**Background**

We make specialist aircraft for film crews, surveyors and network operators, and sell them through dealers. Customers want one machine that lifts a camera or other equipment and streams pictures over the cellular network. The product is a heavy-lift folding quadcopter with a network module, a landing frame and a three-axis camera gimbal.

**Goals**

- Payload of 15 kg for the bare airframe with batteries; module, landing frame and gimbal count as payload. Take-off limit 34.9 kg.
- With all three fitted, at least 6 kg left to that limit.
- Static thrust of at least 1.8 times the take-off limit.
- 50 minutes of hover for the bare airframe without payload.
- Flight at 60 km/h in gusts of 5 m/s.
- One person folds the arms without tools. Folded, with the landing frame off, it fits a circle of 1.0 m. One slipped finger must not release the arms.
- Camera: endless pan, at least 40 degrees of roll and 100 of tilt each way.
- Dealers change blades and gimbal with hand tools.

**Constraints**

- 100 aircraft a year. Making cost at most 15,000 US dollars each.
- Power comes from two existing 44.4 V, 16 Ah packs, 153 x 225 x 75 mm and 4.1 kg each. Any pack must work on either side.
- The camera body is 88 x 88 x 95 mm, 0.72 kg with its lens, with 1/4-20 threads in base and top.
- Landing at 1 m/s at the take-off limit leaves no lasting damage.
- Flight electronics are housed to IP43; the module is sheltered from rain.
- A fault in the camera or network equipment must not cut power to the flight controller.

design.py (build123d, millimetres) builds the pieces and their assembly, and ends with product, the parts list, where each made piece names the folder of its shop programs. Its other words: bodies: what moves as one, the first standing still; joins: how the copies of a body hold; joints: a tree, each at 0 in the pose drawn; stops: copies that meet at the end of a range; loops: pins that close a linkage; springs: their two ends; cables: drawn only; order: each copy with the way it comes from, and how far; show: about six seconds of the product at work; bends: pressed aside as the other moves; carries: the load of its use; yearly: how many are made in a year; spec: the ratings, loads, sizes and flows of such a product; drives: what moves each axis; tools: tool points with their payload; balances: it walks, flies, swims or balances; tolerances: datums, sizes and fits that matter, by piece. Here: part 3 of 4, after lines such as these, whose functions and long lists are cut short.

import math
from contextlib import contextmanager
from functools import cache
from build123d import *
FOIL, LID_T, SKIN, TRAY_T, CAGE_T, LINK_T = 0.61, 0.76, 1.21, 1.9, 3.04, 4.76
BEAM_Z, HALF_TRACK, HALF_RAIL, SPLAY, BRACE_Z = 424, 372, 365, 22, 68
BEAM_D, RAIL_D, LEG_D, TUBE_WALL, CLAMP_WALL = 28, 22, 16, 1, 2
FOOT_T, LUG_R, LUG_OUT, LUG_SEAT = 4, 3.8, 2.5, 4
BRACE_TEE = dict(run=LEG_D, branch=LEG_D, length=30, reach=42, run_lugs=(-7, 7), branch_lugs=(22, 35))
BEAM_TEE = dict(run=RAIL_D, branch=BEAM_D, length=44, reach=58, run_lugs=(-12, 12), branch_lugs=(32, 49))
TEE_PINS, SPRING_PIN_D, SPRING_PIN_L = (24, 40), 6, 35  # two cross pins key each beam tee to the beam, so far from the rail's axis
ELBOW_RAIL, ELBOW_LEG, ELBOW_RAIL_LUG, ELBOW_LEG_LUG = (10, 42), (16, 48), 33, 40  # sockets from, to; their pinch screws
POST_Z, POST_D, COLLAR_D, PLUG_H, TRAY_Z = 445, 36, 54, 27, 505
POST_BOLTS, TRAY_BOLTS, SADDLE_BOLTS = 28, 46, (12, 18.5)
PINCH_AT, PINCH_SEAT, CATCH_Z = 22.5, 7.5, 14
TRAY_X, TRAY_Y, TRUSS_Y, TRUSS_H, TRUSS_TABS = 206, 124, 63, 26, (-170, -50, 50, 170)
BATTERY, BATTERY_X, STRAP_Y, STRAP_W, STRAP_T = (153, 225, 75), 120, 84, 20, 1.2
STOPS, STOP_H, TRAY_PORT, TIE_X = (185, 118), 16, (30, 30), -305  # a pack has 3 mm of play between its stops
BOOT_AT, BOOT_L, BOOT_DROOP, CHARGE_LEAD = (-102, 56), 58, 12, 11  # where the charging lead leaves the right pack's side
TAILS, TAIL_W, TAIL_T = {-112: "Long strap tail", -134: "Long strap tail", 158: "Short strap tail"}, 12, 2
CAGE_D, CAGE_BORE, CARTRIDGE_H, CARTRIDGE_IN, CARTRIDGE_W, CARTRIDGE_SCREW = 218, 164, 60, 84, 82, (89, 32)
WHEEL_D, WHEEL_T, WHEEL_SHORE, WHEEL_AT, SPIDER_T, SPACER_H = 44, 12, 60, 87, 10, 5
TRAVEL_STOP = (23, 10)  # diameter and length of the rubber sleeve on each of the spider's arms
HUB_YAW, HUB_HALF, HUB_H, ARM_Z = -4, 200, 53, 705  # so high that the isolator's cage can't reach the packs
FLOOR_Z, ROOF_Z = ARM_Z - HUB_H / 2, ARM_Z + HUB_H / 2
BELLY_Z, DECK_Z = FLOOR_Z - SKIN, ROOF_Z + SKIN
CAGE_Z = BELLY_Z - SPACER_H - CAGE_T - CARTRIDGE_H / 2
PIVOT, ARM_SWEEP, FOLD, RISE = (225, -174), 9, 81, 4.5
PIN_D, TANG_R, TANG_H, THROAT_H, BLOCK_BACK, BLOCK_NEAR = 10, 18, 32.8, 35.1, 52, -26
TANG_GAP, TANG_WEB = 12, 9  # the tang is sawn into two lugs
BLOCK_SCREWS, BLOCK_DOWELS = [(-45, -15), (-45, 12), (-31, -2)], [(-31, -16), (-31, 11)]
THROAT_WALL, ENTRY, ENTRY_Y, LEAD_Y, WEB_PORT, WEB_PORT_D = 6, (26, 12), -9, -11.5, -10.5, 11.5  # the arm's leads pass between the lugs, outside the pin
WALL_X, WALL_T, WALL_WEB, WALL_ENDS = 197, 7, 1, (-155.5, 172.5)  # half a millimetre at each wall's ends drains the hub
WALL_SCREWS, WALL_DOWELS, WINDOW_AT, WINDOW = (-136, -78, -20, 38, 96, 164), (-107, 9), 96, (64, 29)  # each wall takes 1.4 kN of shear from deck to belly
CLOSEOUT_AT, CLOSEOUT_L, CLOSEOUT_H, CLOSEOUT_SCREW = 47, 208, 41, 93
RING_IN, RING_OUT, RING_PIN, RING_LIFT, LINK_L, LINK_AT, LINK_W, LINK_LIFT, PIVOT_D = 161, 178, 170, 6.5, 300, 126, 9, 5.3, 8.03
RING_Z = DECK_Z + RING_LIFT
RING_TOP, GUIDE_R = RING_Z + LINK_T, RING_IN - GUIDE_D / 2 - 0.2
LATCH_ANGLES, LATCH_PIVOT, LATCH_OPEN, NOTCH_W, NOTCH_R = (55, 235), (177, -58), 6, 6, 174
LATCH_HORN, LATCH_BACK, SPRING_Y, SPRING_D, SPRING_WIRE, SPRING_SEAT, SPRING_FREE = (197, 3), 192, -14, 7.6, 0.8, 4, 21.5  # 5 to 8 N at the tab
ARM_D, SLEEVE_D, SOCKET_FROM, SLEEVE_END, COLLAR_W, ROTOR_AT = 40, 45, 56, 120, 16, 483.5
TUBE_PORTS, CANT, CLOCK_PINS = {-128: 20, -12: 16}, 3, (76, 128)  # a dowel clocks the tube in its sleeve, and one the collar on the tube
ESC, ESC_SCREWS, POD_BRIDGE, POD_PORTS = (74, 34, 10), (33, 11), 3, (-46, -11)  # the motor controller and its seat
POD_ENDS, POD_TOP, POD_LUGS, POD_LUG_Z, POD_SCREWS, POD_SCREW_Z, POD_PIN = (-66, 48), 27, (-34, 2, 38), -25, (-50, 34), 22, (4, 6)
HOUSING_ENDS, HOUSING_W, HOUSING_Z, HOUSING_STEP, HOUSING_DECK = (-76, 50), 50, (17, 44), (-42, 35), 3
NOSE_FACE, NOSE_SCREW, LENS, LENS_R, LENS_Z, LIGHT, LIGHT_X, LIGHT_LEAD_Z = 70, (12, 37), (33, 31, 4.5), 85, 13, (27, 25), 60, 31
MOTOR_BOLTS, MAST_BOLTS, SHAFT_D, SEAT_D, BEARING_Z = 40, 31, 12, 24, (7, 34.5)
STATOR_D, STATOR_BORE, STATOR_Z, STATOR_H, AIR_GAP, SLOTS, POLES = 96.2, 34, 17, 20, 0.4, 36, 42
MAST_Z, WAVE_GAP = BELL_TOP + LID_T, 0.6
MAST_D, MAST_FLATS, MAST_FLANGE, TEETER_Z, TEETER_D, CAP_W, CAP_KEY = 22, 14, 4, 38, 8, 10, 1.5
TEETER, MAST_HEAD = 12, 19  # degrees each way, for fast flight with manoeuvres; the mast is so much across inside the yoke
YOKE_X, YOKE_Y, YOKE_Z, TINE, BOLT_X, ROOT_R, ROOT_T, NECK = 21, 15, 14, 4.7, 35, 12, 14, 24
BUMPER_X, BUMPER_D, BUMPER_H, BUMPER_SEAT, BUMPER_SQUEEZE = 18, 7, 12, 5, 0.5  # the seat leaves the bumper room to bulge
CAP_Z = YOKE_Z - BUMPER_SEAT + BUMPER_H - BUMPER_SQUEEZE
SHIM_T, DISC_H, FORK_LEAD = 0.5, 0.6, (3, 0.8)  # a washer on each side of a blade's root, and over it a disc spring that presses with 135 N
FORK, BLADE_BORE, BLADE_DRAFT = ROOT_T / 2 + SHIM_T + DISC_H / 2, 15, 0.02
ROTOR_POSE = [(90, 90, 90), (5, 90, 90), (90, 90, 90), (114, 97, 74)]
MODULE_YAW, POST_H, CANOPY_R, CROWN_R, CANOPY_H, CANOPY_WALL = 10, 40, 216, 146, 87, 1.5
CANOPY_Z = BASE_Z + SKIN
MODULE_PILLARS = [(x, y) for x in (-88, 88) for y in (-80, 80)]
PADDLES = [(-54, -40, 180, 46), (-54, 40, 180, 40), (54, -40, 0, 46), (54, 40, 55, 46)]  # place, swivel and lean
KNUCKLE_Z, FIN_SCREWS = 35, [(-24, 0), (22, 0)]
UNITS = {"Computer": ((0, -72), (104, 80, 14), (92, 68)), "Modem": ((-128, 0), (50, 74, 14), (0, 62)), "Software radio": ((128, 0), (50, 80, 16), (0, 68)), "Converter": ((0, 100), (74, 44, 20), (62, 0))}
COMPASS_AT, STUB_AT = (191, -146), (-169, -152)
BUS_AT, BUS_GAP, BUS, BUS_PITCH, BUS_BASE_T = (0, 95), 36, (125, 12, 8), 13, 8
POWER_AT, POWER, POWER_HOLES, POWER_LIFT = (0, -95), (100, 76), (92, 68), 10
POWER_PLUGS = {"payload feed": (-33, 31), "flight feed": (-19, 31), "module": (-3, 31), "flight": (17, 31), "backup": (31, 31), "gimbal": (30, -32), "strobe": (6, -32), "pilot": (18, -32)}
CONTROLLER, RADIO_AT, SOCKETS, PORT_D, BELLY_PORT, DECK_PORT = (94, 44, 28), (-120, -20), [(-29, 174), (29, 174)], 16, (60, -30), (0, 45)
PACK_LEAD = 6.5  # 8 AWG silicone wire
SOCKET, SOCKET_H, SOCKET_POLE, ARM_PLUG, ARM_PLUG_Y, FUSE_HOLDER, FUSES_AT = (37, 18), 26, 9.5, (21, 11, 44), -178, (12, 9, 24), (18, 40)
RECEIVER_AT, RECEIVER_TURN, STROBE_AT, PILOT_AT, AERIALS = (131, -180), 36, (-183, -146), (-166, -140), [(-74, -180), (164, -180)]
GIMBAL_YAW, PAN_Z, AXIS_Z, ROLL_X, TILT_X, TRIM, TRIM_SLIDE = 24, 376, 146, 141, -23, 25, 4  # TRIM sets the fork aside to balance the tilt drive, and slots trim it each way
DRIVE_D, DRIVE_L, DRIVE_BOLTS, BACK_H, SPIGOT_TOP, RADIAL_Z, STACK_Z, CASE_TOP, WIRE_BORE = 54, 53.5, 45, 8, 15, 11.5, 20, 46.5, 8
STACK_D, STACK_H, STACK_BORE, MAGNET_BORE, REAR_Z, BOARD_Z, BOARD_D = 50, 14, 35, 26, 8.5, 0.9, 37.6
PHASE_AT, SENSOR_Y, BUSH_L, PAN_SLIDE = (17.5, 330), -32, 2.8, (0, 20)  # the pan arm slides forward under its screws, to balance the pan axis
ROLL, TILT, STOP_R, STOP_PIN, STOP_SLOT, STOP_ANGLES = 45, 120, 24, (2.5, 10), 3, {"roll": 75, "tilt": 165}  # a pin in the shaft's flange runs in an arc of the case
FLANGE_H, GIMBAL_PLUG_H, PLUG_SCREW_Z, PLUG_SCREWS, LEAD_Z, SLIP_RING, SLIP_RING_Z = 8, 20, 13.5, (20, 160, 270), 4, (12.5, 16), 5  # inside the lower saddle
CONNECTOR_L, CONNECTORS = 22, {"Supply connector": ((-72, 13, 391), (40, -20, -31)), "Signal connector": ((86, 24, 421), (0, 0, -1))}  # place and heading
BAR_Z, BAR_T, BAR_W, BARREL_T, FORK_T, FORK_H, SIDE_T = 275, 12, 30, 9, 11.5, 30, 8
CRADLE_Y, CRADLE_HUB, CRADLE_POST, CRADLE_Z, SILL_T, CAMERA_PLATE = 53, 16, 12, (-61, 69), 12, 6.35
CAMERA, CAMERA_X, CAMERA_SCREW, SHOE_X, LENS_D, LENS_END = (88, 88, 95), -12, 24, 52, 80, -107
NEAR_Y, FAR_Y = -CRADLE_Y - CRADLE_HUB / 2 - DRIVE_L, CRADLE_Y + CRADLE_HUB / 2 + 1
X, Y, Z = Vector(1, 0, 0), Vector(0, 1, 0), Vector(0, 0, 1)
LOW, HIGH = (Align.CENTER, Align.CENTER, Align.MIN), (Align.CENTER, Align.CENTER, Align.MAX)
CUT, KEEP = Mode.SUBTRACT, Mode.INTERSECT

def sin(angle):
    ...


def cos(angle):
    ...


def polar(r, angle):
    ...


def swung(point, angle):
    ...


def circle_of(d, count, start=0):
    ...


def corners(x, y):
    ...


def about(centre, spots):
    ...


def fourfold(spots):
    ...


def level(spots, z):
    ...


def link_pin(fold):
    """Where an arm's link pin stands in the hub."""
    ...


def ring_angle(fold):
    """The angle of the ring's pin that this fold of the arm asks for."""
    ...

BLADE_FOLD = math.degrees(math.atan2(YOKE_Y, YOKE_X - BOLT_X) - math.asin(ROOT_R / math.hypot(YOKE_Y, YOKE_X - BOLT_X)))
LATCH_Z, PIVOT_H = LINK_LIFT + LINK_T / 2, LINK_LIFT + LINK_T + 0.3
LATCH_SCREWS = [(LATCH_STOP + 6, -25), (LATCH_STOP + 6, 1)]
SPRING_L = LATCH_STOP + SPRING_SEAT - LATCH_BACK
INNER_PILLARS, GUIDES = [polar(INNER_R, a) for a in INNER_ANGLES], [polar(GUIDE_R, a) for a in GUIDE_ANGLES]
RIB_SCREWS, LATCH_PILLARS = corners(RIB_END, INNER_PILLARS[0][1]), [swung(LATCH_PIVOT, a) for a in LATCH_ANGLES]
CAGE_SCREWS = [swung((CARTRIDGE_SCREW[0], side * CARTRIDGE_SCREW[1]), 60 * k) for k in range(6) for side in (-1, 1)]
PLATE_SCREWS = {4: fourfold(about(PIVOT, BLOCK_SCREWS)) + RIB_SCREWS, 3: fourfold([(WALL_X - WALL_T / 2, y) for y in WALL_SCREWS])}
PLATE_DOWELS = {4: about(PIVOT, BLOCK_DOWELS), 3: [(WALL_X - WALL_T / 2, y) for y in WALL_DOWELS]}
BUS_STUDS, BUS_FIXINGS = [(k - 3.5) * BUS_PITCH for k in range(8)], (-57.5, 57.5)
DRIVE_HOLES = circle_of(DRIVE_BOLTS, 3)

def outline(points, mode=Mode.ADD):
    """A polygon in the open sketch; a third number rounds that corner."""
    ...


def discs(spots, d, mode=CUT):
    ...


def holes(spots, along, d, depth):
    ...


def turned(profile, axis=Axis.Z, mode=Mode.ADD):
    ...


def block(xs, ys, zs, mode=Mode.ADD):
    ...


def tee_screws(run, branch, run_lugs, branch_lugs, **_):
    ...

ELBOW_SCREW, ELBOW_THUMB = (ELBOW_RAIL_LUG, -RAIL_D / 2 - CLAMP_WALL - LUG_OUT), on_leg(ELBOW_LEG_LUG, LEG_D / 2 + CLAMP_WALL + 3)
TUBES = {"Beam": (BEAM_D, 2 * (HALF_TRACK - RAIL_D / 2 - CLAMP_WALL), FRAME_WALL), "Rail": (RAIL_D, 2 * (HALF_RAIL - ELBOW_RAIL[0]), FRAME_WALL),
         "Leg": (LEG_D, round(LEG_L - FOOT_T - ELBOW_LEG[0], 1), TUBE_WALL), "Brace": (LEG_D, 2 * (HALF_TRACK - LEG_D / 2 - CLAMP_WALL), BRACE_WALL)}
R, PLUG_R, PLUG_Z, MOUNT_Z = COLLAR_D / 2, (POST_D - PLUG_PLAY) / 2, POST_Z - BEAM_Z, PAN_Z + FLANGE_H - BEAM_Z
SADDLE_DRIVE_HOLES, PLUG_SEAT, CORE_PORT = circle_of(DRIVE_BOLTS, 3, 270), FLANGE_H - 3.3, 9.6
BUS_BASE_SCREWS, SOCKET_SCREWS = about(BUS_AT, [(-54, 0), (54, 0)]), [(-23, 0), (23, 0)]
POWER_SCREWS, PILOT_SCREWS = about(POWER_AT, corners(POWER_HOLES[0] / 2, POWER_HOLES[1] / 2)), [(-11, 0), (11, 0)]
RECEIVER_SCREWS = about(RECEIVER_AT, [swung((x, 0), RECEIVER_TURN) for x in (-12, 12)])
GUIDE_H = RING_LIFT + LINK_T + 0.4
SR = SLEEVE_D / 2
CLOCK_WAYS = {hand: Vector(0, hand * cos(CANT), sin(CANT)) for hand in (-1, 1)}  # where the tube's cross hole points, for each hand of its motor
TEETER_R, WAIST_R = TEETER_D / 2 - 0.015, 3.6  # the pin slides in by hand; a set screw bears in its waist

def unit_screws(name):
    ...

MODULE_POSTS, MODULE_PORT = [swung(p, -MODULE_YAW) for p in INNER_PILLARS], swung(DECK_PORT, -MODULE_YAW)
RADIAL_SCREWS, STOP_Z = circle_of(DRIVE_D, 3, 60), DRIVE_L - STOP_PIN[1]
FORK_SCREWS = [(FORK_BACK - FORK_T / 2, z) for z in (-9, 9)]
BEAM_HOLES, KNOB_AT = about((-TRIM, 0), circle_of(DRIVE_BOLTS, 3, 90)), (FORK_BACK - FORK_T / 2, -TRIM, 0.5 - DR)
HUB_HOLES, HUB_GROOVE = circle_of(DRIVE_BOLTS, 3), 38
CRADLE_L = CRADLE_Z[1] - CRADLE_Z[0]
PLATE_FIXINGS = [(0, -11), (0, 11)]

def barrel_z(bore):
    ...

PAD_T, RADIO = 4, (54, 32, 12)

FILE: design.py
@cache
def make_strobe():
    with BuildPart() as piece:
        block((-6, 6), (-12, 12), (0, 21))
        with BuildSketch(Plane.XY.offset(21)):
            RectangleRounded(24, 26, 4)
        extrude(amount=18)
        fillet(piece.edges().group_by(Axis.Z)[-1], 3)
        holes(level(corners(0, 8), 0), Z, 3, 7)
    return piece.part


@cache
def make_pilot_camera():
    """Hangs from z = 0 and looks toward -y."""
    with BuildPart() as piece:
        block((-17, 17), (-13, 13), (-51, -20))
        block((-18, 18), (-9, 9), (-22, 0))
        with Locations(Plane((0, -13, -36), z_dir=-Y)):
            Cylinder(8, 12, align=LOW)
        with Locations(Plane((17, 0, -36), z_dir=X)):
            Cylinder(4, 8, align=LOW)
        holes(level(PILOT_SCREWS, 0), -Z, 3, 7)
    return piece.part


@cache
def make_aerial(high):
    """A stubby antenna on its 1/4-36 bulkhead jack."""
    with BuildPart() as piece:
        turned([(0, -8), (3.175, -8), (3.175, 0), (8, 0), (8, 0.4 * high), (4.5, high, 1.5), (0, high)])
    return piece.part


@cache
def make_jack_nut():
    with BuildPart() as piece:
        with BuildSketch():
            RegularPolygon(4, 6, major_radius=False)
            Circle(3.175, mode=CUT)
        extrude(amount=2)
    return piece.part


@cache
def make_paddle_foot():
    with BuildPart() as piece:
        turned([(0, -9), (3.175, -9), (3.175, 0), (6.5, 0), (6.5, KNUCKLE_Z - 8, 1), (0, KNUCKLE_Z - 8)])
        block((-5.5, 5.5), (-2, 2), (KNUCKLE_Z - 8, KNUCKLE_Z))
        with Locations(Plane((0, 0, KNUCKLE_Z), z_dir=Y)):
            Cylinder(5.5, 4)
            Cylinder(1.5, 10)
    return piece.part


@cache
def make_paddle():
    """Origin on its knuckle; it leans toward +x."""
    with BuildPart() as piece:
        with BuildSketch(Plane.XZ):
            outline([(-7, -7, 6.9), (7, -7, 6.9), (7, 10, 3), (15, 14, 4), (14, 188, 5), (-5, 196, 5), (-7, 100, 50)])
        extrude(amount=5, both=True)
        chamfer(piece.edges().filter_by(lambda e: abs(e.center().Y) > 4.9), 1.5)
        block((-10, 10), (-2, 2), (-10, 9), CUT)
        holes([(0, -6, 0)], Y, 3, 12)
    return piece.part


FIN_H = 305


@cache
def make_blade_antenna():
    """A raked, tapering blade that flares into its foot."""
    with BuildPart() as piece:
        for z in [FIN_H * k / 20 for k in range(21)]:
            down, flare = FIN_H - z, math.exp(-z / 26)
            front, back, thick = -50 + 0.08 * down - 20 * flare, -42 + 0.19 * down + 28 * flare, 5 + 0.035 * down + 22 * flare
            with BuildSketch(Plane.XY.offset(z)):
                with Locations(((front + back) / 2, 0)):
                    Ellipse((back - front) / 2, thick / 2)
        loft()
        holes(level(FIN_SCREWS, 0), Z, 4, 7)
        Cylinder(5, 14, align=HIGH)  # coaxial socket
    return piece.part


@cache
def make_battery():
    x, y, high = BATTERY[0] / 2, BATTERY[1] / 2, BATTERY[2]
    with BuildPart() as piece:
        Box(*BATTERY, align=LOW)
        fillet(piece.edges().filter_by(Axis.Z), 6)
        fillet(piece.edges().group_by(Axis.Z)[-1], 2)
        with BuildSketch(Plane.XZ.offset(y)):
            with Locations((-22, high - 15)):
                RectangleRounded(74, 22, 5)
            with Locations((-12, high - 14)), GridLocations(9, 0, 5, 1):
                Rectangle(2.5, 9, mode=CUT)  # charge lamps
            discs([(-46, high - 15)], 10)
            with Locations((0, 15)):
                RectangleRounded(2 * x - 20, 18, 3)
        extrude(amount=-1.5, mode=CUT)
        for side in (-1, 1):
            with BuildSketch(Plane.YZ.offset(side * x)):
                with GridLocations(48, 34, 3, 2), Locations((0, high / 2)):
                    RectangleRounded(44, 30, 3)
            extrude(amount=-side * 1.5, mode=CUT)
    return piece.part


@cache
def make_lead_boot():
    """Origin on the pack's side; it tapers, with ribs that let it bend."""
    with BuildPart() as piece:
        for x in range(0, BOOT_L + 1, 2):
            rib = 1.6 * (x > BOOT_L / 3 and x % 4 == 0)
            with BuildSketch(Plane.YZ.offset(x)), Locations((0, -x * math.tan(math.radians(BOOT_DROOP)))):
                Ellipse((16 - x / BOOT_L - rib) / 2, (28 - 12 * x / BOOT_L - rib) / 2)
        loft(ruled=True)
        way = Vector(cos(BOOT_DROOP), 0, -sin(BOOT_DROOP))
        holes([-5 * way], way, CHARGE_LEAD + 0.2, BOOT_L + 15)
    return piece.part


@cache
def make_strap():
    """Its tail is drawn tight through its eye, and laid back over the pack's top."""
    with BuildPart() as piece:
        with BuildSketch(Plane.XZ):
            with Locations((0, (BATTERY[2] - TRAY_T) / 2)):
                RectangleRounded(BATTERY[0] + 2 * STRAP_T, BATTERY[2] + TRAY_T + 2 * STRAP_T, STRAP_T)
                Rectangle(BATTERY[0], BATTERY[2] + TRAY_T, mode=CUT)
            with Locations((0, BATTERY[2] + 1.5 * STRAP_T)):
                Rectangle(BATTERY[0] - 4, STRAP_T)
        extrude(amount=STRAP_W / 2, both=True)
    return piece.part


@cache
def make_cable_tie():
    def loop(r):
        return [(-r, BEAM_D / 2 + r - 24, r - 0.01), (r, BEAM_D / 2 + r - 24, r - 0.01), (r, -25, 30), (0, -40 - r, 1), (-r, -25, 30)]

    with BuildPart() as piece:
        with BuildSketch(Plane.YZ):
            outline(loop(25.3))
            outline(loop(24), CUT)
            with Locations((0, -67)):
                Rectangle(6, 8)
        extrude(amount=2.4, both=True)
        with BuildSketch(Plane.XZ):
            outline([(-2.4, -68), (2, -120, 200), (24, -184), (27, -182), (6.6, -119, 200), (2.4, -68)])
        extrude(amount=0.65, both=True)
    return piece.part


@cache
def make_battery_socket():
    with BuildPart() as piece:
        with BuildSketch():
            RectangleRounded(SOCKET[0] + 17, SOCKET[1] + 3, 4)
            discs(SOCKET_SCREWS, 3)
        extrude(amount=5)
        with BuildSketch(Plane.XY.offset(-8)):
            RectangleRounded(*SOCKET, 2)
        extrude(amount=SOCKET_H + 8)
        block((-17, 17), (-7.5, 7.5), (-8, 8), CUT)
    return piece.part


@cache
def make_battery_plug():
    with BuildPart() as piece:
        block((-17.02, 17.02), (-7.52, 7.52), (0, 15))
        with BuildSketch():
            RectangleRounded(*SOCKET, 2)
        extrude(amount=-18)
    return piece.part


@cache
def make_camera():
    """Origin on the plate, under the tilt axis; it looks toward -x."""
    r, middle = LENS_D / 2, LENS_D / 2 + 5
    with BuildPart() as piece:
        block((CAMERA_X, CAMERA_X + CAMERA[0]), (-CAMERA[1] / 2, CAMERA[1] / 2), (0, CAMERA[2]))
        chamfer(piece.edges().filter_by(Axis.Y).group_by(Axis.Z)[-1].sort_by(Axis.X)[0], 16)
        fillet(piece.edges().filter_by(Axis.Y).group_by(Axis.X)[-1], 4)
        with BuildPart(mode=Mode.PRIVATE) as lens:
            turned([(0, LENS_END + 5), (r - 7, LENS_END + 7), (r - 3, LENS_END), (r - 1, LENS_END, 0.6), (r - 1, LENS_END + 14), (r, LENS_END + 15), (r, LENS_END + 32), (r - 1, LENS_END + 33), (r - 1, LENS_END + 45),
                    (r, LENS_END + 46), (r, LENS_END + 70), (r - 2, LENS_END + 72), (r - 2, CAMERA_X - 8), (r - 7, CAMERA_X - 6), (r - 7, CAMERA_X + 2), (0, CAMERA_X + 2)], Axis.X)
            for start, length in ((16, 15), (47, 22)):  # ribs of the focus and zoom rings
                with BuildSketch(Plane.YZ.offset(LENS_END + start)), PolarLocations(r, 48):
                    Rectangle(1.4, 2)
                extrude(amount=length, mode=CUT)
            with Locations(Plane((LENS_END + 39, 2 - r, 0), z_dir=-Y)):
                Cylinder(4, 2.5, align=LOW)  # button
        add(Pos(0, 0, middle) * lens.part)
        holes([(CAMERA_SCREW, 0, 0)], Z, 6.35, 7.5)  # 1/4-20 UNC
        holes([(SHOE_X, 0, CAMERA[2])], -Z, 6.35, 7.5)
    return piece.part


# ---------------------------------------------------------------- where each copy goes, in the order of assembly

places, bodies, joins, order, joints = {}, {"frame": []}, [], [], []
stops, loops, springs, bends, drives, cables = [], [], [], [], [], []
benches = [order]
DOWN = Rot(180, 0, 0)


def point(at, spot=(0, 0, 0)):
    return [round(v, 3) for v in (at * Pos(*spot)).position]


def heading(at, way=Z):
    return [round(v, 5) for v in (at * Pos(*way)).position - at.position]


def facing(spot, z_dir, x_dir=None):
    return Plane(spot, x_dir=x_dir, z_dir=z_dir).location


def copy(piece, at, body="frame", **held):
    places.setdefault(piece, []).append(at)
    name = f"{piece}-{len(places[piece])}"
    bodies.setdefault(body, []).append(name)
    joins.extend([name, other, how] for how, other in held.items())
    return name


def step(names, at, way=Z, travel=60, **how):
    benches[-1].append({"put": names, **(how or {"from": heading(at, way), "travel": travel})})


def put(piece, at, body="frame", way=Z, travel=60, **held):
    """One copy, which comes from the side "way" of its own frame."""
    name = copy(piece, at, body, **held)
    step([name], at, way, travel)
    return name


def put_all(piece, spots, body="frame", way=Z, travel=60, **held):
    names = [copy(piece, at, body, **held) for at in spots]
    step(names, spots[0], way, travel)
    return names


def screws(piece, frame, spots, z, body="frame", up=True):
    """Screws on a plane of the frame, heads up or down."""
    return put_all(piece, [frame * Pos(x, y, z) * (Rot() if up else DOWN) for x, y in spots], body, travel=60)


@contextmanager
def aside(name, at, way=Z, travel=80):
    benches.append([])
    yield
    order.append({"group": name, "steps": benches.pop()})
    step(["@" + name], at, way, travel)


def hinge(name, on, at, way=Z, **more):
    joints.append({"name": name, "type": "hinge", "on": on, "moves": name, "at": point(at), "axis": heading(at, way), **more})


def bearing(size, at, fixed, housing, moving, shaft=None, way=Z, seated="press"):
    names = [copy(f"Bearing {size} outer ring", at, fixed, **({seated: housing} if housing else {})), copy(f"Bearing {size} inner ring", at, moving, **({"press": shaft} if shaft else {}))]
    step(names, at, way, 30)
    return names[1]


def pinch(at, spots):
    put_all("Screw M3x10", [at * facing((x, LUG_SEAT, z), Y) for x, z in spots])


def landing_frame():
    beam = put("Beam", facing((-TUBES["Beam"][1] / 2, 0, BEAM_Z), X, Z))
    put("Beam key", Pos(0, 0, BEAM_Z), way=-Y, glue=beam)  # retaining compound keeps it from rattling; the load goes through its faces
    legs = {}
    for side in (-1, 1):
        at = facing((side * HALF_TRACK, 0, BEAM_Z), -Y, -side * X)
        holder = put("Beam tee", at, way=-X, clamp=beam)
        rail = put("Rail", at * Pos(0, 0, -TUBES["Rail"][1] / 2), travel=760, clamp=holder)
        pins = put_all("Spring pin", [at * facing((x, 0, 0), -side * Y, Z) for x in TEE_PINS], press=holder)  # their slots lie in the line of the load
        joins.extend([pin, beam, "press"] for pin in pins)
        pinch(at, tee_screws(**BEAM_TEE))
        for end in (-1, 1):
            at = facing((side * HALF_TRACK, end * HALF_RAIL, BEAM_Z), Z, -end * Y)
            elbow = put("Elbow", at, way=-X, clamp=rail)
            pinch(at, [ELBOW_SCREW])
            legs[side, end] = facing(at.position, (0, -end * sin(SPLAY), cos(SPLAY)), -side * X)
            leg = put("Leg", legs[side, end] * Pos(0, 0, -ELBOW_LEG[0] - TUBES["Leg"][1]), way=-Z, clamp=elbow)
            put("Thumb screw", at * facing((ELBOW_THUMB[0], -5, ELBOW_THUMB[1]), -Y))
            legs[side, end] = legs[side, end], leg
    for end in (-1, 1):
        spots = [legs[side, end][0] * Pos(0, 0, (BRACE_Z - BEAM_Z) / cos(SPLAY)) for side in (-1, 1)]
        with aside(f"brace {end}", spots[0], -Z, 120):
            brace = put("Brace", spots[0] * facing((LEG_D / 2 + CLAMP_WALL, 0, 0), X))
            for side, at in zip((-1, 1), spots):
                joins.append([put("Brace tee", at, way=-X, clamp=brace), legs[side, end][1], "clamp"])
        for side, at in zip((-1, 1), spots):
            pinch(at, tee_screws(**BRACE_TEE))
            put("Foot", legs[side, end][0] * Pos(0, 0, -ELBOW_LEG[0] - TUBES["Leg"][1]), way=-Z, travel=20, press=legs[side, end][1])
    tie = Pos(TIE_X, 0, BEAM_Z) * Rot(0, 0, 22)
    step([copy("Cable tie", tie, tie=beam)], tie, in_place="wound")  # a closed loop that slides along the beam
    return beam


def bushed_board(piece, at, body, way, seat):
    """Three dots of silicone hold it in its seat, and peel off to change it; the bush grips the leads that pass through it."""
    board = put(piece, at, body, way, 30, glue=seat)
    put("Board bush", at * Pos(0, 0, 0.8 - BUSH_L / 2), body, way, 30, glue=board)


def gimbal_drive(name, fixed, at, spin, swing=None):
    """at: the drive's back; spin: how its shaft is clocked in it; swing: how far it turns each way, if not endlessly."""
    turning = at * Rot(0, 0, spin)
    housing = put("Drive case", at, fixed)
    stack = at * Pos(0, 0, STACK_Z)
    stator = copy("Drive stator", stack, fixed, glue=housing)
    step([stator, copy("Drive windings", stack, fixed)], at, -Z)
    front = bearing("6806", at * Pos(0, 0, CASE_TOP - 7), fixed, housing, name, seated="glue")
    shaft = put("Drive shaft", turning, name, travel=70, glue=front)
    magnets = put("Drive magnets", turning * Pos(0, 0, STACK_Z - 2), name, -Z, glue=shaft)
    back = put("Drive back", at, fixed, -Z)
    for spot in RADIAL_SCREWS:
        put("Button screw M3x6", at * facing((*spot, RADIAL_Z), Vector(spot)), fixed)
    bearing("6802", at * Pos(0, 0, REAR_Z), fixed, back, name, shaft, -Z)
    put("Circlip", turning * Pos(0, 0, REAR_Z - 1), name, -Z, 15, snap=shaft)
    put("Encoder magnet", turning * Pos(0, 0, 3.5), name, -Z, 15, glue=shaft)
    if swing:
        pin = put("Dowel 2.5x10", turning * Pos(*polar(STOP_R, STOP_ANGLES[name]), STOP_Z), name, travel=15, press=shaft)
        stops.extend({"joint": name, "at": angle, "between": [pin, housing]} for angle in (-swing, swing))
        bushed_board("Drive board", at * Pos(0, 0, BOARD_Z), fixed, -Z, back)
    else:
        put("Slip ring bush", turning * Pos(0, 0, 4), name, -Z, 15, glue=shaft)
        put("Drive board", at * Pos(0, 0, BOARD_Z), fixed, -Z, 30, glue=back)
    drives.append({"joint": name, "by": [stator, magnets], "rated": 0.35, "peak": 0.5, "speed": 180})  # at 1 A and at 1.5 A


GIMBAL = Rot(0, 0, GIMBAL_YAW)
CRADLE = GIMBAL * Pos(TILT_X, TRIM, AXIS_Z)
PAN_DRIVE, ROLL_DRIVE, TILT_DRIVE = facing((0, 0, PAN_Z), -Z, -Y), GIMBAL * facing((ROLL_X, 0, AXIS_Z), -X, Z), CRADLE * facing((0, NEAR_Y, 0), Y, Z)
SADDLE, MOUNT, GIMBAL_BOARD = Pos(0, 0, BEAM_Z), Pos(0, 0, PAN_Z), GIMBAL * Rot(0, 0, 110) * Pos(0, 0, BAR_Z + BAR_T + 14)

def gimbal(beam):
    hinge("pan", "frame", PAN_DRIVE, -Z)  # endless, through the slip ring
    hinge("roll", "pan", ROLL_DRIVE, range=[-ROLL, ROLL])
    hinge("tilt", "roll", TILT_DRIVE, -Z, range=[-TILT, TILT])
    put("Lower saddle", SADDLE, way=-Z, clamp=beam)
    upper = put("Upper saddle", SADDLE, clamp=beam)
    screws("Screw M4x25", SADDLE, corners(*SADDLE_BOLTS), PLUG_Z - 5)
    with aside("pan drive", SADDLE, -Z):
        gimbal_drive("pan", "frame", PAN_DRIVE, 270 - GIMBAL_YAW)
        with aside("gimbal plug", MOUNT, travel=30):
            holder, at = put("Gimbal plug", MOUNT), MOUNT * Pos(0, 0, SLIP_RING_Z)
            step([copy("Slip ring case", at, glue=holder), copy("Slip ring rotor", at, "pan", press="Slip ring bush-1")], at, Z, 40)
            for side in (-1, 1):
                put("Lead sleeve", MOUNT * facing((side * (R - 10.5), 0, LEAD_Z), side * X), travel=15, glue=holder)
        screws("Screw M3x10", MOUNT, SADDLE_DRIVE_HOLES, PLUG_SEAT)
    for angle in PLUG_SCREWS:
        put("Button screw M4x16", MOUNT * facing((*polar(R + 1, angle), PLUG_SCREW_Z), Vector(polar(1, angle))))
    with aside("pan drum", GIMBAL, -Z):
        drum = put("Pan drum", GIMBAL * Pos(0, 0, BAR_Z + BAR_T), "pan")
        bushed_board("Gimbal board", GIMBAL_BOARD, "pan", Z, drum)
    put("Pan arm", GIMBAL, "pan", -Z)
    screws("Screw M3x50", GIMBAL, DRIVE_HOLES, BAR_Z + 3.5, "pan", False)
    with aside("roll drive", GIMBAL, -X, 40):
        gimbal_drive("roll", "pan", ROLL_DRIVE, 0, ROLL)
    screws("Screw M3x12", ROLL_DRIVE, DRIVE_HOLES, 3.5 - BARREL_T, "pan", False)
    put("Fork beam", CRADLE, "roll", -X)
    screws("Screw M3x12", ROLL_DRIVE, DRIVE_HOLES, DRIVE_L + FORK_T - 4.5, "roll")
    put("Thumb screw", CRADLE * Pos(*KNOB_AT) * DOWN, "roll")
    with aside("cradle", CRADLE, -Y, 20):
        gimbal_drive("tilt", "roll", TILT_DRIVE, 90, TILT)
        put("Motor side", CRADLE, "roll", -Y)
        screws("Screw M3x12", TILT_DRIVE, DRIVE_HOLES, 3 - SIDE_T, "roll", False)
        near = CRADLE * facing((0, NEAR_Y + DRIVE_L, 0), Y, X)
        put("Drive hub", near, "tilt")
        screws("Screw M3x12", near, HUB_HOLES, CRADLE_HUB - 9, "tilt")
        put("Cradle post", CRADLE * Pos(0, -CRADLE_Y, CRADLE_Z[0]), "tilt", travel=140)
        put("Set screw M4x20", CRADLE * facing((-CRADLE_POST / 2 - 20, -CRADLE_Y, 0), -X), "tilt")
        sill = CRADLE * Pos(0, 0, CRADLE_Z[0])
        holder = put("Cradle sill", sill, "tilt", -Z)
        put("Motion sensor", sill * Pos(0, SENSOR_Y), "tilt", travel=20, glue=holder)
        put("Cradle post", sill * Pos(0, CRADLE_Y, 0), "tilt")
        screws("Screw M4x14", sill, corners(0, CRADLE_Y), 5 - SILL_T, "tilt", False)
        idler = put("Idler hub", CRADLE * facing((0, CRADLE_Y - CRADLE_HUB / 2, 0), Y, X), "tilt", -Y, 100)
        put("Set screw M4x8", CRADLE * facing((-CRADLE_POST / 2 - 8, CRADLE_Y, 0), -X), "tilt")
        put("Camera plate", sill, "tilt")
        screws("Screw M4x12", sill, PLATE_FIXINGS, 5 - SILL_T, "tilt", False)
        put("Cradle top", sill * Pos(0, 0, CRADLE_L), "tilt")
        screws("Button screw M4x12", sill, corners(0, CRADLE_Y), CRADLE_L + LINK_T, "tilt")
    put_all("Screw M3x12", [CRADLE * facing((x, NEAR_Y - SIDE_T + 3, z), -Y) for x, z in FORK_SCREWS], "roll")
    with aside("idler", CRADLE, Y, 20):
        side = put("Idler side", CRADLE, "roll")
        bearing("688", CRADLE * facing((0, FAR_Y, 0), Y), "roll", side, "tilt", idler, -Z)
    put_all("Screw M3x12", [CRADLE * facing((x, FAR_Y + SIDE_T - 3, z), Y) for x, z in FORK_SCREWS], "roll")
    put("Camera", sill * Pos(0, 0, CAMERA_PLATE), "tilt", -X, 140)
    screws("Camera screw", sill, [(CAMERA_SCREW, 0)], 0, "tilt", False)
    put("Shoe post", sill * Pos(SHOE_X, 0, CAMERA_PLATE + CAMERA[2]), "tilt", Y, 30)
    put("Shoe screw", sill * Pos(SHOE_X, 0, CRADLE_L + LINK_T), "tilt", travel=42)
    return upper


HUB = Rot(0, 0, HUB_YAW)
TRAY = Pos(0, 0, TRAY_Z)
PACKS = [TRAY * Pos(side * BATTERY_X, 0, TRAY_T) for side in (-1, 1)]


def isolator(cage, top):
    spider = put("Spider", cage)
    for k in range(6):
        at = cage * Rot(0, 0, 60 * k)
        put("Travel stop", at * Pos(WHEEL_AT - 0.5 - TRAVEL_STOP[1], 0, 0), way=X, travel=20, glue=spider)
        with aside(f"cartridge {k + 1}", at, X, 20):
            put("Rubber wheel", at * facing((WHEEL_AT, 0, 0), X, Y), press=put("Cartridge", at))
        put("Wheel screw", at * facing((WHEEL_AT, 0, 0), X))
    for ring, turn in (("Cage ring", Rot()), ("Lower cage ring", DOWN)):
        put(ring, cage * turn * Pos(0, 0, top))
        screws("Tapping screw", cage * turn, CAGE_SCREWS, top + CAGE_T)


def post_and_isolator(plug):
    at, cage = Pos(0, 0, POST_Z), HUB * Pos(0, 0, CAGE_Z)
    put("Post", at, clamp=plug)
    put("Clamping lever", at * facing((PINCH_AT, PINCH_SEAT, CATCH_Z), Y, -X))
    put("Thumb screw", at * facing((*polar(16 + 12, 135), CATCH_Z), Vector(polar(1, 135))))
    with aside("tray", TRAY, travel=150):
        tray = put("Tray", TRAY)
        put("Tray grommet", TRAY * Pos(*TRAY_PORT, TRAY_T), travel=10, snap=tray)
        put_all("Truss", [TRAY * facing((0, y + TRAY_T / 2, 0), -Y, X) for y in (-TRUSS_Y, TRUSS_Y)], way=-Y, glue=tray)
    screws("Screw M3x8", TRAY, circle_of(TRAY_BOLTS, 4, 45), TRAY_T)
    for x, tail in TAILS.items():
        put(tail, TRAY * facing((x, 5 - TRAY_Y + TAIL_T / 2, TRAY_T), -Y, X), way=Y, travel=120, snap=tray)
    top = CARTRIDGE_H / 2
    with aside("isolator", cage):
        isolator(cage, top)
    screws("Screw M4x20", cage, circle_of(POST_BOLTS, 4, 45), SPIDER_T / 2)
    return cage


def dowels(z, up, holders):
    """Pressed into the hinge blocks and side walls through a plate, which slides on them. They bring each piece back to where it was reamed, so they go in before its screws."""
    for (d, spots), length, names in zip(PLATE_DOWELS.items(), (8, 6), holders):
        pins = [copy(f"Dowel {d}x{length}", HUB * Rot(0, 0, 90 * k) * facing((*spot, z + up * (1.5 - length)), up * Z), press=names[k]) for k in range(4) for spot in spots]
        step(pins, HUB, up * Z, 15)


def hub_floor(floor):
    belly = put("Belly plate", HUB * Pos(0, 0, BELLY_Z))
    put_all("Hub pillar", [floor * Pos(*spot) for spot in GUIDES + LATCH_PILLARS])
    put_all("Hub rib", [floor * Pos(x, y) * Rot(0, 0, 180 * (x < 0)) for x, y in INNER_PILLARS])
    screws("Button screw M4x8", floor, RIB_SCREWS + GUIDES + LATCH_PILLARS, -SKIN, up=False)
    sides = [HUB * Rot(0, 0, 90 * k) for k in range(4)]
    blocks = put_all("Hinge block", [side * Pos(*PIVOT, ARM_Z) for side in sides])
    walls = [side * facing((WALL_X, 0, ARM_Z), X, Y) for side in sides]
    holders = blocks, put_all("Side wall", walls, way=Y)
    dowels(FLOOR_Z, -1, holders)
    screws("Button screw M4x8", floor, fourfold(about(PIVOT, BLOCK_SCREWS)), -SKIN, up=False)
    screws("Button screw M3x6", floor, PLATE_SCREWS[3], -SKIN, up=False)
    put_all("Cage spacer", [floor * Pos(*spot, -SKIN - SPACER_H) for spot in INNER_PILLARS], way=-Z, glue=belly)
    put("Belly grommet", floor * Pos(*BELLY_PORT), travel=10, snap=belly)

    bus = floor * Pos(*BUS_AT)
    put("Bus base", bus)
    screws("Button screw M3x8", floor, BUS_BASE_SCREWS, -SKIN, up=False)
    for side, packs in ((-1, BUS_STUDS[::7]), (1, BUS_STUDS[2::3])):  # plus, then minus
        bar = bus * Pos(0, side * BUS_GAP / 2, BUS_BASE_T)
        put("Bus bar", bar)
        screws("Screw M3x14", bar, [(x, 0) for x in BUS_FIXINGS], BUS[2])
        for terminal, studs in (("Battery terminal", packs), ("Ring terminal", [x for x in BUS_STUDS if x not in packs])):
            put_all(terminal, [bar * Pos(x, 0, BUS[2]) * Rot(0, 0, 90 * side) for x in studs])
        put_all("Terminal washer", [bar * Pos(x, 0, BUS[2] + 1) for x in BUS_STUDS])
        screws("Button screw M5x10", bar, [(x, 0) for x in BUS_STUDS], BUS[2] + 2.2)
    put_all("Board standoff", [floor * Pos(*spot) for spot in POWER_SCREWS])
    screws("Button screw M3x6", floor, POWER_SCREWS, -SKIN, up=False)
    put("Power board", floor * Pos(*POWER_AT, POWER_LIFT))
    screws("Button screw M3x6", floor, POWER_SCREWS, POWER_LIFT + 1.6)
    put("Flight controller", floor * Pos(0, 0, PAD_T), glue=put("Damping pad", floor, glue=belly))
    put("Backup radio", floor * Pos(*RADIO_AT), glue=belly)  # on mounting tape
    sockets = put_all("Battery socket", [floor * Pos(*spot) for spot in SOCKETS])
    screws("Button screw M3x6", floor, [s for at in SOCKETS for s in about(at, SOCKET_SCREWS)], -SKIN, up=False)
    for spot, piece in zip(AERIALS, ("Stub antenna", "Short antenna")):
        put(piece, floor * Pos(*spot, -SKIN) * DOWN, travel=15)
    put_all("Jack nut", [floor * Pos(*spot) for spot in AERIALS], travel=15)
    put("Pilot camera", floor * Pos(*PILOT_AT, -SKIN), way=-Z)
    screws("Button screw M3x6", floor, about(PILOT_AT, PILOT_SCREWS), 0)
    for fuse, x in (("Payload fuse", BUS_STUDS[1]), ("Flight fuse", BUS_STUDS[-2])):
        put(fuse, floor * facing((x, *FUSES_AT), Y, X), way=-Y)
    return holders, walls, sockets


def hub(cage):
    top, floor = CARTRIDGE_H / 2, HUB * Pos(0, 0, FLOOR_Z)
    with aside("hub floor", floor):
        holders, walls, sockets = hub_floor(floor)
    put_all("Flanged screw", [cage * Pos(*spot, top) * DOWN for spot in INNER_PILLARS], travel=200)
    deck = HUB * Pos(0, 0, DECK_Z)
    with aside("deck", deck):
        plate = put("Deck plate", deck * Pos(0, 0, -SKIN))
        put("Deck grommet", deck * Pos(*DECK_PORT), travel=10, snap=plate)
        put("Satellite receiver", deck * Pos(*RECEIVER_AT) * Rot(0, 0, RECEIVER_TURN))
        put("Strobe", deck * Pos(*STROBE_AT))
        screws("Button screw M3x6", deck, RECEIVER_SCREWS + about(STROBE_AT, corners(0, 8)), -SKIN, up=False)
        latch_stops = [put("Latch block", deck * Rot(0, 0, angle)) for angle in LATCH_ANGLES]
        screws("Button screw M3x8", deck, [swung(spot, angle) for angle in LATCH_ANGLES for spot in LATCH_SCREWS], -SKIN, up=False)
    for k, (angle, stop) in enumerate(zip(LATCH_ANGLES, latch_stops), 1):
        at, name = deck * Rot(0, 0, angle), f"latch {k}"
        pivot = at * Pos(*LATCH_PIVOT)
        spring = put("Latch spring", at * facing((LATCH_BACK, SPRING_Y, LATCH_Z), X), way=-Z, travel=20)
        with aside(name, at, -X, 20):
            put("Pivot post", pivot)
            latch = put("Latch", at * Pos(0, 0, LINK_LIFT), name)
        put("Large washer M4", pivot * Pos(0, 0, PIVOT_H))
        put("Screw M4x20", pivot * Pos(0, 0, PIVOT_H + 1))
        hinge(name, "frame", pivot * Pos(0, 0, LATCH_Z), -Z, range=[0, LATCH_OPEN])
        stops.extend([{"joint": name, "at": 0, "between": [latch, "Folding ring-1"]}, {"joint": name, "at": LATCH_OPEN, "between": [latch, stop]}])
        springs.append({"copy": spring, "from": [name, point(at, (LATCH_BACK, SPRING_Y, LATCH_Z))], "to": ["frame", point(at, (LATCH_BACK + SPRING_L, SPRING_Y, LATCH_Z))]})
    dowels(ROOF_Z, 1, holders)
    screws("Button screw M4x8", deck, PLATE_SCREWS[4], 0)
    screws("Button screw M3x6", deck, PLATE_SCREWS[3], 0)
    put_all("Ring guide", [deck * Pos(*spot) for spot in GUIDES])
    put("Folding ring", deck * Pos(0, 0, RING_LIFT), "ring", travel=80)
    put_all("Guide cap", [deck * Pos(*spot, GUIDE_H) for spot in GUIDES])
    screws("Button screw M4x20", deck, GUIDES, GUIDE_H + 2)
    return holders[0], walls, sockets


def close_wall(at):
    """The next arm's plug is joined through the window."""
    put("Arm connector", at * facing((WINDOW_AT, 0, -ARM_PLUG_Y - WALL_X), X, Y), way=Y, travel=40)
    put("Closeout", at * Pos(CLOSEOUT_AT, 0), travel=20)
    screws("Button screw M3x8", at * Pos(CLOSEOUT_AT, 0), corners(CLOSEOUT_SCREW, 0), 2)


ARMS = [HUB * Rot(0, 0, 90 * k) * Pos(*PIVOT, ARM_Z) * Rot(0, 0, ARM_SWEEP) for k in range(4)]
ROOTS = [arm * Rot(0, -RISE, 0) for arm in ARMS]
HANDS = [-1, 1, -1, 1]  # 1 turns anticlockwise from above; each motor leans so that its thrust helps its torque in yaw
PODS = [root * Pos(ROTOR_AT, 0, 0) * Rot(hand * CANT, 0, 0) for root, hand in zip(ROOTS, HANDS)]
SEATS = [pod * Rot(0, RISE, 0) for pod in PODS]
MOTORS = [seat * Pos(0, 0, HOUSING_Z[1]) for seat in SEATS]


def rotor_motor(k):
    arm, rotor, at = f"arm {k + 1}", f"rotor {k + 1}", MOTORS[k]
    turning = at * Rot(0, 0, ROTOR_POSE[k][0])
    base = put("Motor base", at, arm)
    inner = [bearing("6901", at * Pos(0, 0, BEARING_Z[0]), arm, base, rotor, way=-Z)]
    put("Bearing spacer", turning, rotor)
    put("Wave washer", at * Pos(0, 0, BEARING_Z[1] - WAVE_GAP), arm)
    inner.append(bearing("6901", at * Pos(0, 0, BEARING_Z[1]), arm, None, rotor))
    stator = copy("Rotor stator", at * Pos(0, 0, STATOR_Z), arm, glue=base)
    step([stator, copy("Rotor windings", at * Pos(0, 0, STATOR_Z), arm)], at)
    with aside(f"bell {k + 1}", at):
        bell = put("Bell", turning, rotor)
        magnets = put("Rotor magnets", turning * Pos(0, 0, STATOR_Z - 1), rotor, -Z, glue=bell)
        shaft = put("Motor shaft", turning, rotor, press=bell)
    joins.extend([ring, shaft, "press"] for ring in inner)
    put("Large washer M5", turning * Pos(0, 0, BEARING_Z[0]) * DOWN, rotor)
    put("Button screw M5x10", turning * Pos(0, 0, BEARING_Z[0] - 1.2) * DOWN, rotor)
    housing = put("Controller housing", SEATS[k], arm, -Z)
    put("Lead sleeve", SEATS[k] * facing((HOUSING_ENDS[1] - 10, 0, LIGHT_LEAD_Z), X), arm, travel=15, glue=housing)
    screws("Button screw M4x10", at, circle_of(MOTOR_BOLTS, 4, 45), -HOUSING_DECK, arm, False)
    hinge(rotor, arm, at * Pos(0, 0, STATOR_Z), HANDS[k] * Z)
    drives.append({"joint": rotor, "by": [stator, magnets], "rated": 3.5, "peak": 8, "speed": 3800 * 6})  # 3,800 rpm under load


def arm(k, hinge_block):
    name, root, pod, seat = f"arm {k + 1}", ROOTS[k], PODS[k], SEATS[k]
    put("Wall grommet", HUB * Rot(0, 0, 90 * k) * facing((PIVOT[0] - TANG_R - 0.5, PIVOT[1] + ENTRY_Y, ARM_Z), X, Y), travel=50, press=hinge_block)
    with aside(name, ARMS[k], X):
        sleeve = put("Root sleeve", root, name)
        for turn in (Rot(), DOWN):
            put("Hinge bush", ARMS[k] * turn * Pos(0, 0, TANG_H / 2), name, travel=15, press=sleeve)
        put("Port liner", ARMS[k] * facing((TANG_WEB + 4, WEB_PORT, 0), -X), name, travel=40, glue=sleeve)
        boom = put("Arm tube", pod, name, X, 80, glue=sleeve)
        put("Link collar", root, name, X, 430, glue=boom)
        for x in CLOCK_PINS:
            put("Dowel 3x6", root * facing(x * X + (SR - 6) * CLOCK_WAYS[HANDS[k]], CLOCK_WAYS[HANDS[k]]), name, travel=15, glue=boom)
        for x, d in TUBE_PORTS.items():
            put(f"Edge trim {d}", pod * Pos(x, 0), name, travel=15, glue=boom)
        put("Fairing", pod, name, X, 230, glue=boom)
        put("Pod", pod, name, X, 130, clamp=boom)
        for side in (-1, 1):
            put("Button screw M3x6", pod * facing((POD_PIN[0], side * SR, POD_PIN[1]), side * Y), name)
        put_all("Screw M3x14", [pod * facing((x, 6, POD_LUG_Z), Y) for x in POD_LUGS], name)
        put("Motor controller", seat * Pos(0, 0, POD_TOP), name)  # on heat-conducting paste
        screws("Button screw M3x16", seat, corners(*ESC_SCREWS), POD_TOP + ESC[2], name)
        with aside(f"motor {k + 1}", seat):
            rotor_motor(k)
        for side in (-1, 1):
            put_all("Button screw M3x8", [seat * facing((x, side * HOUSING_W / 2, POD_SCREW_Z), side * Y) for x in POD_SCREWS], name)
        nose = put("Nose", seat, name, X, 20)
        put_all("Screw M3x16", [seat * facing((HOUSING_ENDS[1] + 10, y * NOSE_SCREW[0], NOSE_SCREW[1]), X) for y in (-1, 1)], name)
        put("Light board", seat * facing((LIGHT_X, 0, LENS_Z), X, Y), name, travel=20, glue=nose)
        put("Lens", seat * facing((NOSE_FACE - 2, 0, LENS_Z), X, Y), name, travel=20, glue=nose)
    at = ARMS[k] * Pos(0, 0, BELLY_Z - ARM_Z)
    put("Hinge pin", at, way=-Z, travel=70)
    put("Large washer M5", at * Pos(0, 0, DECK_Z - BELLY_Z))
    put("Button screw M5x10", at * Pos(0, 0, DECK_Z - BELLY_Z + 1.2))
    hinge(name, "frame", ARMS[k], range=[0, FOLD], after=STOW)

    link, side = f"link {k + 1}", HUB * Rot(0, 0, 90 * k) * Pos(0, 0, RING_TOP)
    inner, outer = Vector(polar(RING_PIN, ring_angle(0))), Vector(link_pin(0))
    ends = [(side * Pos(inner), "ring"), (side * Pos(outer), name)]
    for at, body in ends:
        put("Pivot post", at, body)
    put("Link", side * facing(inner + LINK_LIFT * Z, Z, outer - inner), link)
    for at, body in ends:
        put("Large washer M4", at * Pos(0, 0, PIVOT_H), body)
        put("Screw M4x16", at * Pos(0, 0, PIVOT_H + 1), body)
    hinge(link, "ring", ends[0][0] * Pos(0, 0, LATCH_Z))  # no range of its own: it swings only as far as its arm takes it
    loops.append({"between": [link, name], "at": point(ends[1][0], (0, 0, LATCH_Z)), "axis": [0, 0, 1]})
    stops.extend({"joint": name, "at": angle, "between": [sleeve, hinge_block]} for angle in (0, FOLD))


def propeller(k):
    rotor, teeter, (turn, *folds) = f"rotor {k + 1}", f"teeter {k + 1}", ROTOR_POSE[k]
    at = MOTORS[k] * Rot(0, 0, turn) * Pos(0, 0, MAST_Z)
    hub = at * Pos(0, 0, TEETER_Z)
    put("Bell lid", at * Pos(0, 0, -LID_T), rotor)
    mast = put("Mast", at, rotor)
    screws("Screw M3x10", at, circle_of(MAST_BOLTS, 4, 45), MAST_FLANGE, rotor)  # their tips stay inside the bell's roof
    with aside(f"yoke {k + 1}", hub):
        yoke = put("Yoke", hub, teeter)
        for side in (-1, 1):
            bush = copy("Teeter bush", hub * facing((0, side * (MAST_FLATS / 2 + 1.05), 0), -side * Y), teeter, press=yoke)
            step([bush], hub, path=[heading(hub, -7 * side * Y), heading(hub, 30 * Z)])
    pin = hub * facing((0, 0, 0), Y)
    put("Teeter pin", pin, rotor, -Z, 40)
    put("Set screw M4x6", hub * Pos(0, 0, WAIST_R + 6), rotor)
    put("Large washer M5", pin * Pos(0, 0, YOKE_Y + 0.2), rotor)
    put("Button screw M5x10", pin * Pos(0, 0, YOKE_Y + 1.4), rotor)
    bumpers = put_all("Bumper", [hub * Pos(x, 0, YOKE_Z - BUMPER_SEAT) for x in (-BUMPER_X, BUMPER_X)], teeter, glue=yoke)
    cap = put("Bumper cap", hub * Pos(0, 0, CAP_Z), rotor)
    put("Wing screw", hub * Pos(0, 0, CAP_Z + 5) * Rot(0, 0, 45), rotor)
    hinge(teeter, rotor, hub, Y, range=[-TEETER, TEETER], holds_by=[bumpers[0], cap])
    bends.extend([bumper, cap] for bumper in bumpers)
    stops.extend({"joint": teeter, "at": angle, "between": [yoke, mast]} for angle in (-TEETER, TEETER))
    for letter, side, fold in zip("ab", (1, -1), folds):
        name, bolt = f"blade {k + 1}{letter}", hub * Rot(0, 0, 90 - 90 * side) * Pos(BOLT_X, 0)
        eye = bolt * Pos(0, 0, -DISC_H / 2)
        with aside(name, bolt, X, 40):
            wing = put("Right blade" if HANDS[k] > 0 else "Left blade", eye * Rot(0, 0, side * fold), name)
            put("Blade bush", eye, name, glue=wing)
            washers = [put("Blade washer", eye * turn * Pos(0, 0, ROOT_T / 2), name, glue=wing) for turn in (Rot(), DOWN)]
            spring = put("Disc spring", eye * Pos(0, 0, ROOT_T / 2 + SHIM_T), teeter)
        put("Blade screw", bolt * Pos(0, 0, -FORK - TINE), teeter)
        put("Nut washer", bolt * DOWN * Pos(0, 0, FORK + TINE), teeter, travel=10)
        put("Lock nut M5", bolt * DOWN * Pos(0, 0, FORK + TINE + 2), teeter, travel=10)
        limits = [fold - BLADE_FOLD, fold + BLADE_FOLD]  # it opens by turning as far as it was folded
        hinge(name, teeter, bolt, -side * Z, range=limits, holds_by=[spring, washers[0]])
        stops.extend({"joint": name, "at": angle, "between": [wing, yoke]} for angle in limits)


MODULE = HUB * Rot(0, 0, MODULE_YAW) * Pos(0, 0, CANOPY_Z)
CROWN = MODULE * Pos(0, 0, CANOPY_H + FOIL)
PADDLE_FEET = [CROWN * Pos(x, y) * Rot(0, 0, swivel) for x, y, swivel, _ in PADDLES]

def network_module():
    put_all("Module post", [HUB * Pos(*spot, DECK_Z) for spot in INNER_PILLARS])
    with aside("module base", MODULE):
        base = put("Module base", MODULE * Pos(0, 0, -SKIN))
        put("Module grommet", MODULE * Pos(*MODULE_PORT), travel=10, snap=base)
        for name, (spot, *_) in UNITS.items():
            put(name, MODULE * Pos(*spot))
        put("Compass", MODULE * Pos(*COMPASS_AT))
        screws("Button screw M3x6", MODULE, [s for name in UNITS for s in unit_screws(name)] + about(COMPASS_AT, corners(9, 0)), -SKIN, up=False)
        put_all("Module pillar", [MODULE * Pos(*spot) for spot in MODULE_PILLARS])
        screws("Button screw M4x8", MODULE, MODULE_PILLARS, -SKIN, up=False)
        put("Stub antenna", MODULE * Pos(*STUB_AT), travel=15)
        put("Jack nut", MODULE * Pos(*STUB_AT, -SKIN) * DOWN, travel=15)
    screws("Button screw M4x8", MODULE, MODULE_POSTS, 0)
    with aside("canopy", MODULE, travel=120):
        put("Canopy", MODULE)
        put("Ground plane", CROWN * Pos(0, 0, -FOIL))
        put("Blade antenna", CROWN)
        screws("Button screw M4x8", CROWN, FIN_SCREWS, -FOIL - CANOPY_WALL, up=False)
        for k, (at, (*_, lean)) in enumerate(zip(PADDLE_FEET, PADDLES), 1):
            knuckle = at * Pos(0, 0, KNUCKLE_Z)
            pair = [copy("Paddle foot", at), copy("Paddle", knuckle * Rot(0, lean, 0), f"paddle {k}")]
            step(pair, at, travel=20)
            put("Jack nut", at * Pos(0, 0, -FOIL - CANOPY_WALL) * DOWN, travel=15)
            hinge(f"paddle {k}", "frame", knuckle, Y, range=[-lean, 90 - lean], holds_by=pair)
    for spot in MODULE_PILLARS:
        put("Button screw M4x10", CROWN * Pos(*spot))


def batteries(sockets):
    for at, socket, spot in zip(PACKS, sockets, SOCKETS):
        pack = put("Battery", at, way=Y, travel=260)
        for y in (-STRAP_Y, STRAP_Y):
            strap = copy("Battery strap", at * Pos(0, y), tie=pack)
            step([strap], at, in_place="wound")
        put("Battery plug", HUB * Pos(*spot, FLOOR_Z - 8), way=-Z, travel=20, press=socket)  # its sprung contacts hold it, and a hand pulls it out
    put("Lead boot", PACKS[1] * Pos(BATTERY[0] / 2, *BOOT_AT), way=X, glue=pack)
    for spot in corners(*STOPS):
        put("Battery stop", TRAY * Pos(*spot, TRAY_T), way=Y * math.copysign(1, spot[1]))
        put("Thumb screw", TRAY * Pos(*spot) * DOWN, travel=30)


plug = gimbal(landing_frame())
hinge_blocks, side_walls, battery_sockets = hub(post_and_isolator(plug))
STOW = {"latch 1": LATCH_OPEN, "latch 2": LATCH_OPEN, "rotor 2": 90 - ROTOR_POSE[1][0], "rotor 4": 90 - ROTOR_POSE[3][0], "blade 4a": ROTOR_POSE[3][1] - 90, "blade 4b": ROTOR_POSE[3][2] - 90}
hinge("ring", "frame", HUB * Pos(0, 0, RING_Z + LINK_T / 2), holds_by=["Latch-1", "Folding ring-1"])  # no range of its own: the arms' stops end its RING_TURN
for k in range(4):
    arm(k, hinge_blocks[k])
    close_wall(side_walls[k - 1])
network_module()
batteries(battery_sockets)
for piece, (spot, way) in CONNECTORS.items():  # they hang in the gimbal's leads, and are parted before the quick release
    step([copy(piece, facing(spot, way, Vector(way).cross(Y)))], Pos(), Y, 30)
for k in range(4):
    propeller(k)


# ---------------------------------------------------------------- cables
# 44.4 V: two packs of 16 Ah in parallel, each by an anti-spark plug of 180 A (pulling both cuts everything) and 8 AWG leads to the bus bars; 70 A in hover, 320 A peak.
#   Each pack has its own protection, and each controller limits its own current: no fuse lies in the rotors' path, where it could drop the aircraft.
#   Each rotor motor: its controller in the pod, by a plug behind a closeout and 12 AWG leads through the arm (17 A in hover, 80 A peak), three phase leads (96 A at 8 N m, of the controller's 120),
#   and a CAN lead from the flight controller, whose kill command stops it. The motors are sensorless and have no brake. Each controller feeds its arm's light board with 12 V, 35 mA.
#   Two feeds go to the power board, each fused at the bus bar. The flight feed (5 A fuse, 0.5 A) supplies only the first 5 V converter.
#   The payload feed (15 A fuse, 3.5 A) has a fuse for each branch on the board: network module 4 A, 12 V converter 3 A, second 5 V converter 2 A.
# 5 V, 3 A, twice: the two inputs of the flight controller, which flies on either, each with the pack voltage's signal; through it the backup radio, the satellite receiver, and the second receiver with the compass.
# 12 V, 3 A of its converter's 5: gimbal and camera (red lead beside the post; commands and video by the black one), strobe, pilot's camera. Supply, commands and video pass the pan axis by its slip ring.
#   Each gimbal motor has its driver and encoder on the drive board behind it, 1.5 A peak; the gimbal board in the pan drum commands the three, and keeps their sum under 1.8 A.
# 3.3 V, 10 mA from the gimbal board: the motion sensor under the camera, by a four-core lead of its own with its I2C bus.
# 12 V, 5 A from the module's converter: computer with its fan, modem, software radio. Coaxial leads go to each antenna, and from both cameras to the computer, which streams them by the modem.

RED, DARK, BLUE, COAX = "red silicone", "black rubber", "blue plastic", "#7a5a3a plastic"
CORES = (RED, DARK, "grey plastic")


def lead(d, finish, *stages):
    """Each stage is a body, a frame and corners in that frame; a corner is rounded to three diameters, or to its fourth number."""
    bends = [max(spot[3:], default=3.1 * d) for _, _, *spots in stages for spot in spots]
    way = [(body, Vector(point(at, spot[:3]))) for body, at, *spots in stages for spot in spots]
    runs = [(b[1] - a[1]).normalized() for a, b in zip(way, way[1:])]
    through = [(*way[0], runs[0])]
    for (body, corner), radius, before, after in zip(way[1:], bends[1:], runs, runs[1:]):
        reach = radius * math.tan(math.radians(before.get_angle(after) / 2))
        through += [(body, corner - before * reach, before), (body, corner + after * reach, after)] if reach > 0.05 else [(body, corner, before)]
    through.append((*way[-1], runs[-1]))
    cables.append({"d": d, "finish": finish, "through": [[body, [round(v, 2) for v in at], [round(v, 4) for v in run]] for body, at, run in through]})


def in_hub(*spots):
    return "frame", HUB, *spots


def in_module(*spots):
    return "frame", MODULE, *spots


STUD_Z, BOARD_TOP, PORT_Z, HIGH_Z = FLOOR_Z + BUS_BASE_T + BUS[2] + 3.4, FLOOR_Z + POWER_LIFT + 1.6, FLOOR_Z + 11, FLOOR_Z + 38
PLUS_Y, MINUS_Y = BUS_AT[1] - BUS_GAP / 2 - 12, BUS_AT[1] + BUS_GAP / 2 + 12


def from_board(plug, z=HIGH_Z, dx=0):
    x, y = about(POWER_AT, [POWER_PLUGS[plug]])[0]
    return (x + dx, y, BOARD_TOP), (x + dx, y, z)


def battery_leads():
    """Both packs and both keyed sockets have plus on their +x side, so that any pack goes on either side."""
    z, over, bend = FLOOR_Z + BUS_BASE_T + BUS[2] + barrel_z(PACK_LEAD + 0.2), FLOOR_Z + 45, 3 * PACK_LEAD
    for side, (x, y), pack in zip((-1, 1), SOCKETS, PACKS):
        stud, minus_stud, minus, plus, face = side * BUS_STUDS[-1], side * BUS_STUDS[5], x - SOCKET_POLE, x + SOCKET_POLE, y - SOCKET[1] / 2
        for finish, pole in ((RED, plus), (DARK, minus)):
            lead(PACK_LEAD, finish, ("frame", pack, (pole - x, BATTERY[1] / 2, 52), (pole - x, BATTERY[1] / 2 + 15, 52)), in_hub((pole, y, TRAY_Z + TRAY_T + 52), (pole, y, FLOOR_Z - 26)))
        if side < 0:  # its leads cross, plus over minus
            across, up = [(minus, 155, z), (minus_stud, 139.5, z)], [(plus, 153, z), (plus, 138, over - 4), (side * 76.5, 100, over)]
        else:
            across, up = [], [(plus, 154, z), (side * 76.5, 122, over)]
        lead(PACK_LEAD, DARK, in_hub((minus, face, z), *across, (minus_stud, MINUS_Y, z)))
        lead(PACK_LEAD, RED, in_hub((plus, face, z), *up, (side * 76.5, 38, over, bend), (stud, 38, z, bend), (stud, PLUS_Y, z)))
    boot = PACKS[1] * Pos(BATTERY[0] / 2, *BOOT_AT) * Rot(0, BOOT_DROOP, 0)
    lead(CHARGE_LEAD, DARK, ("frame", boot, (0, 0, 0), (BOOT_L + 16, 0, 0, 45)), ("frame", PACKS[1], (195, BOOT_AT[0], -2, 170), (220, BOOT_AT[0], -48)))  # the charging lead hangs free
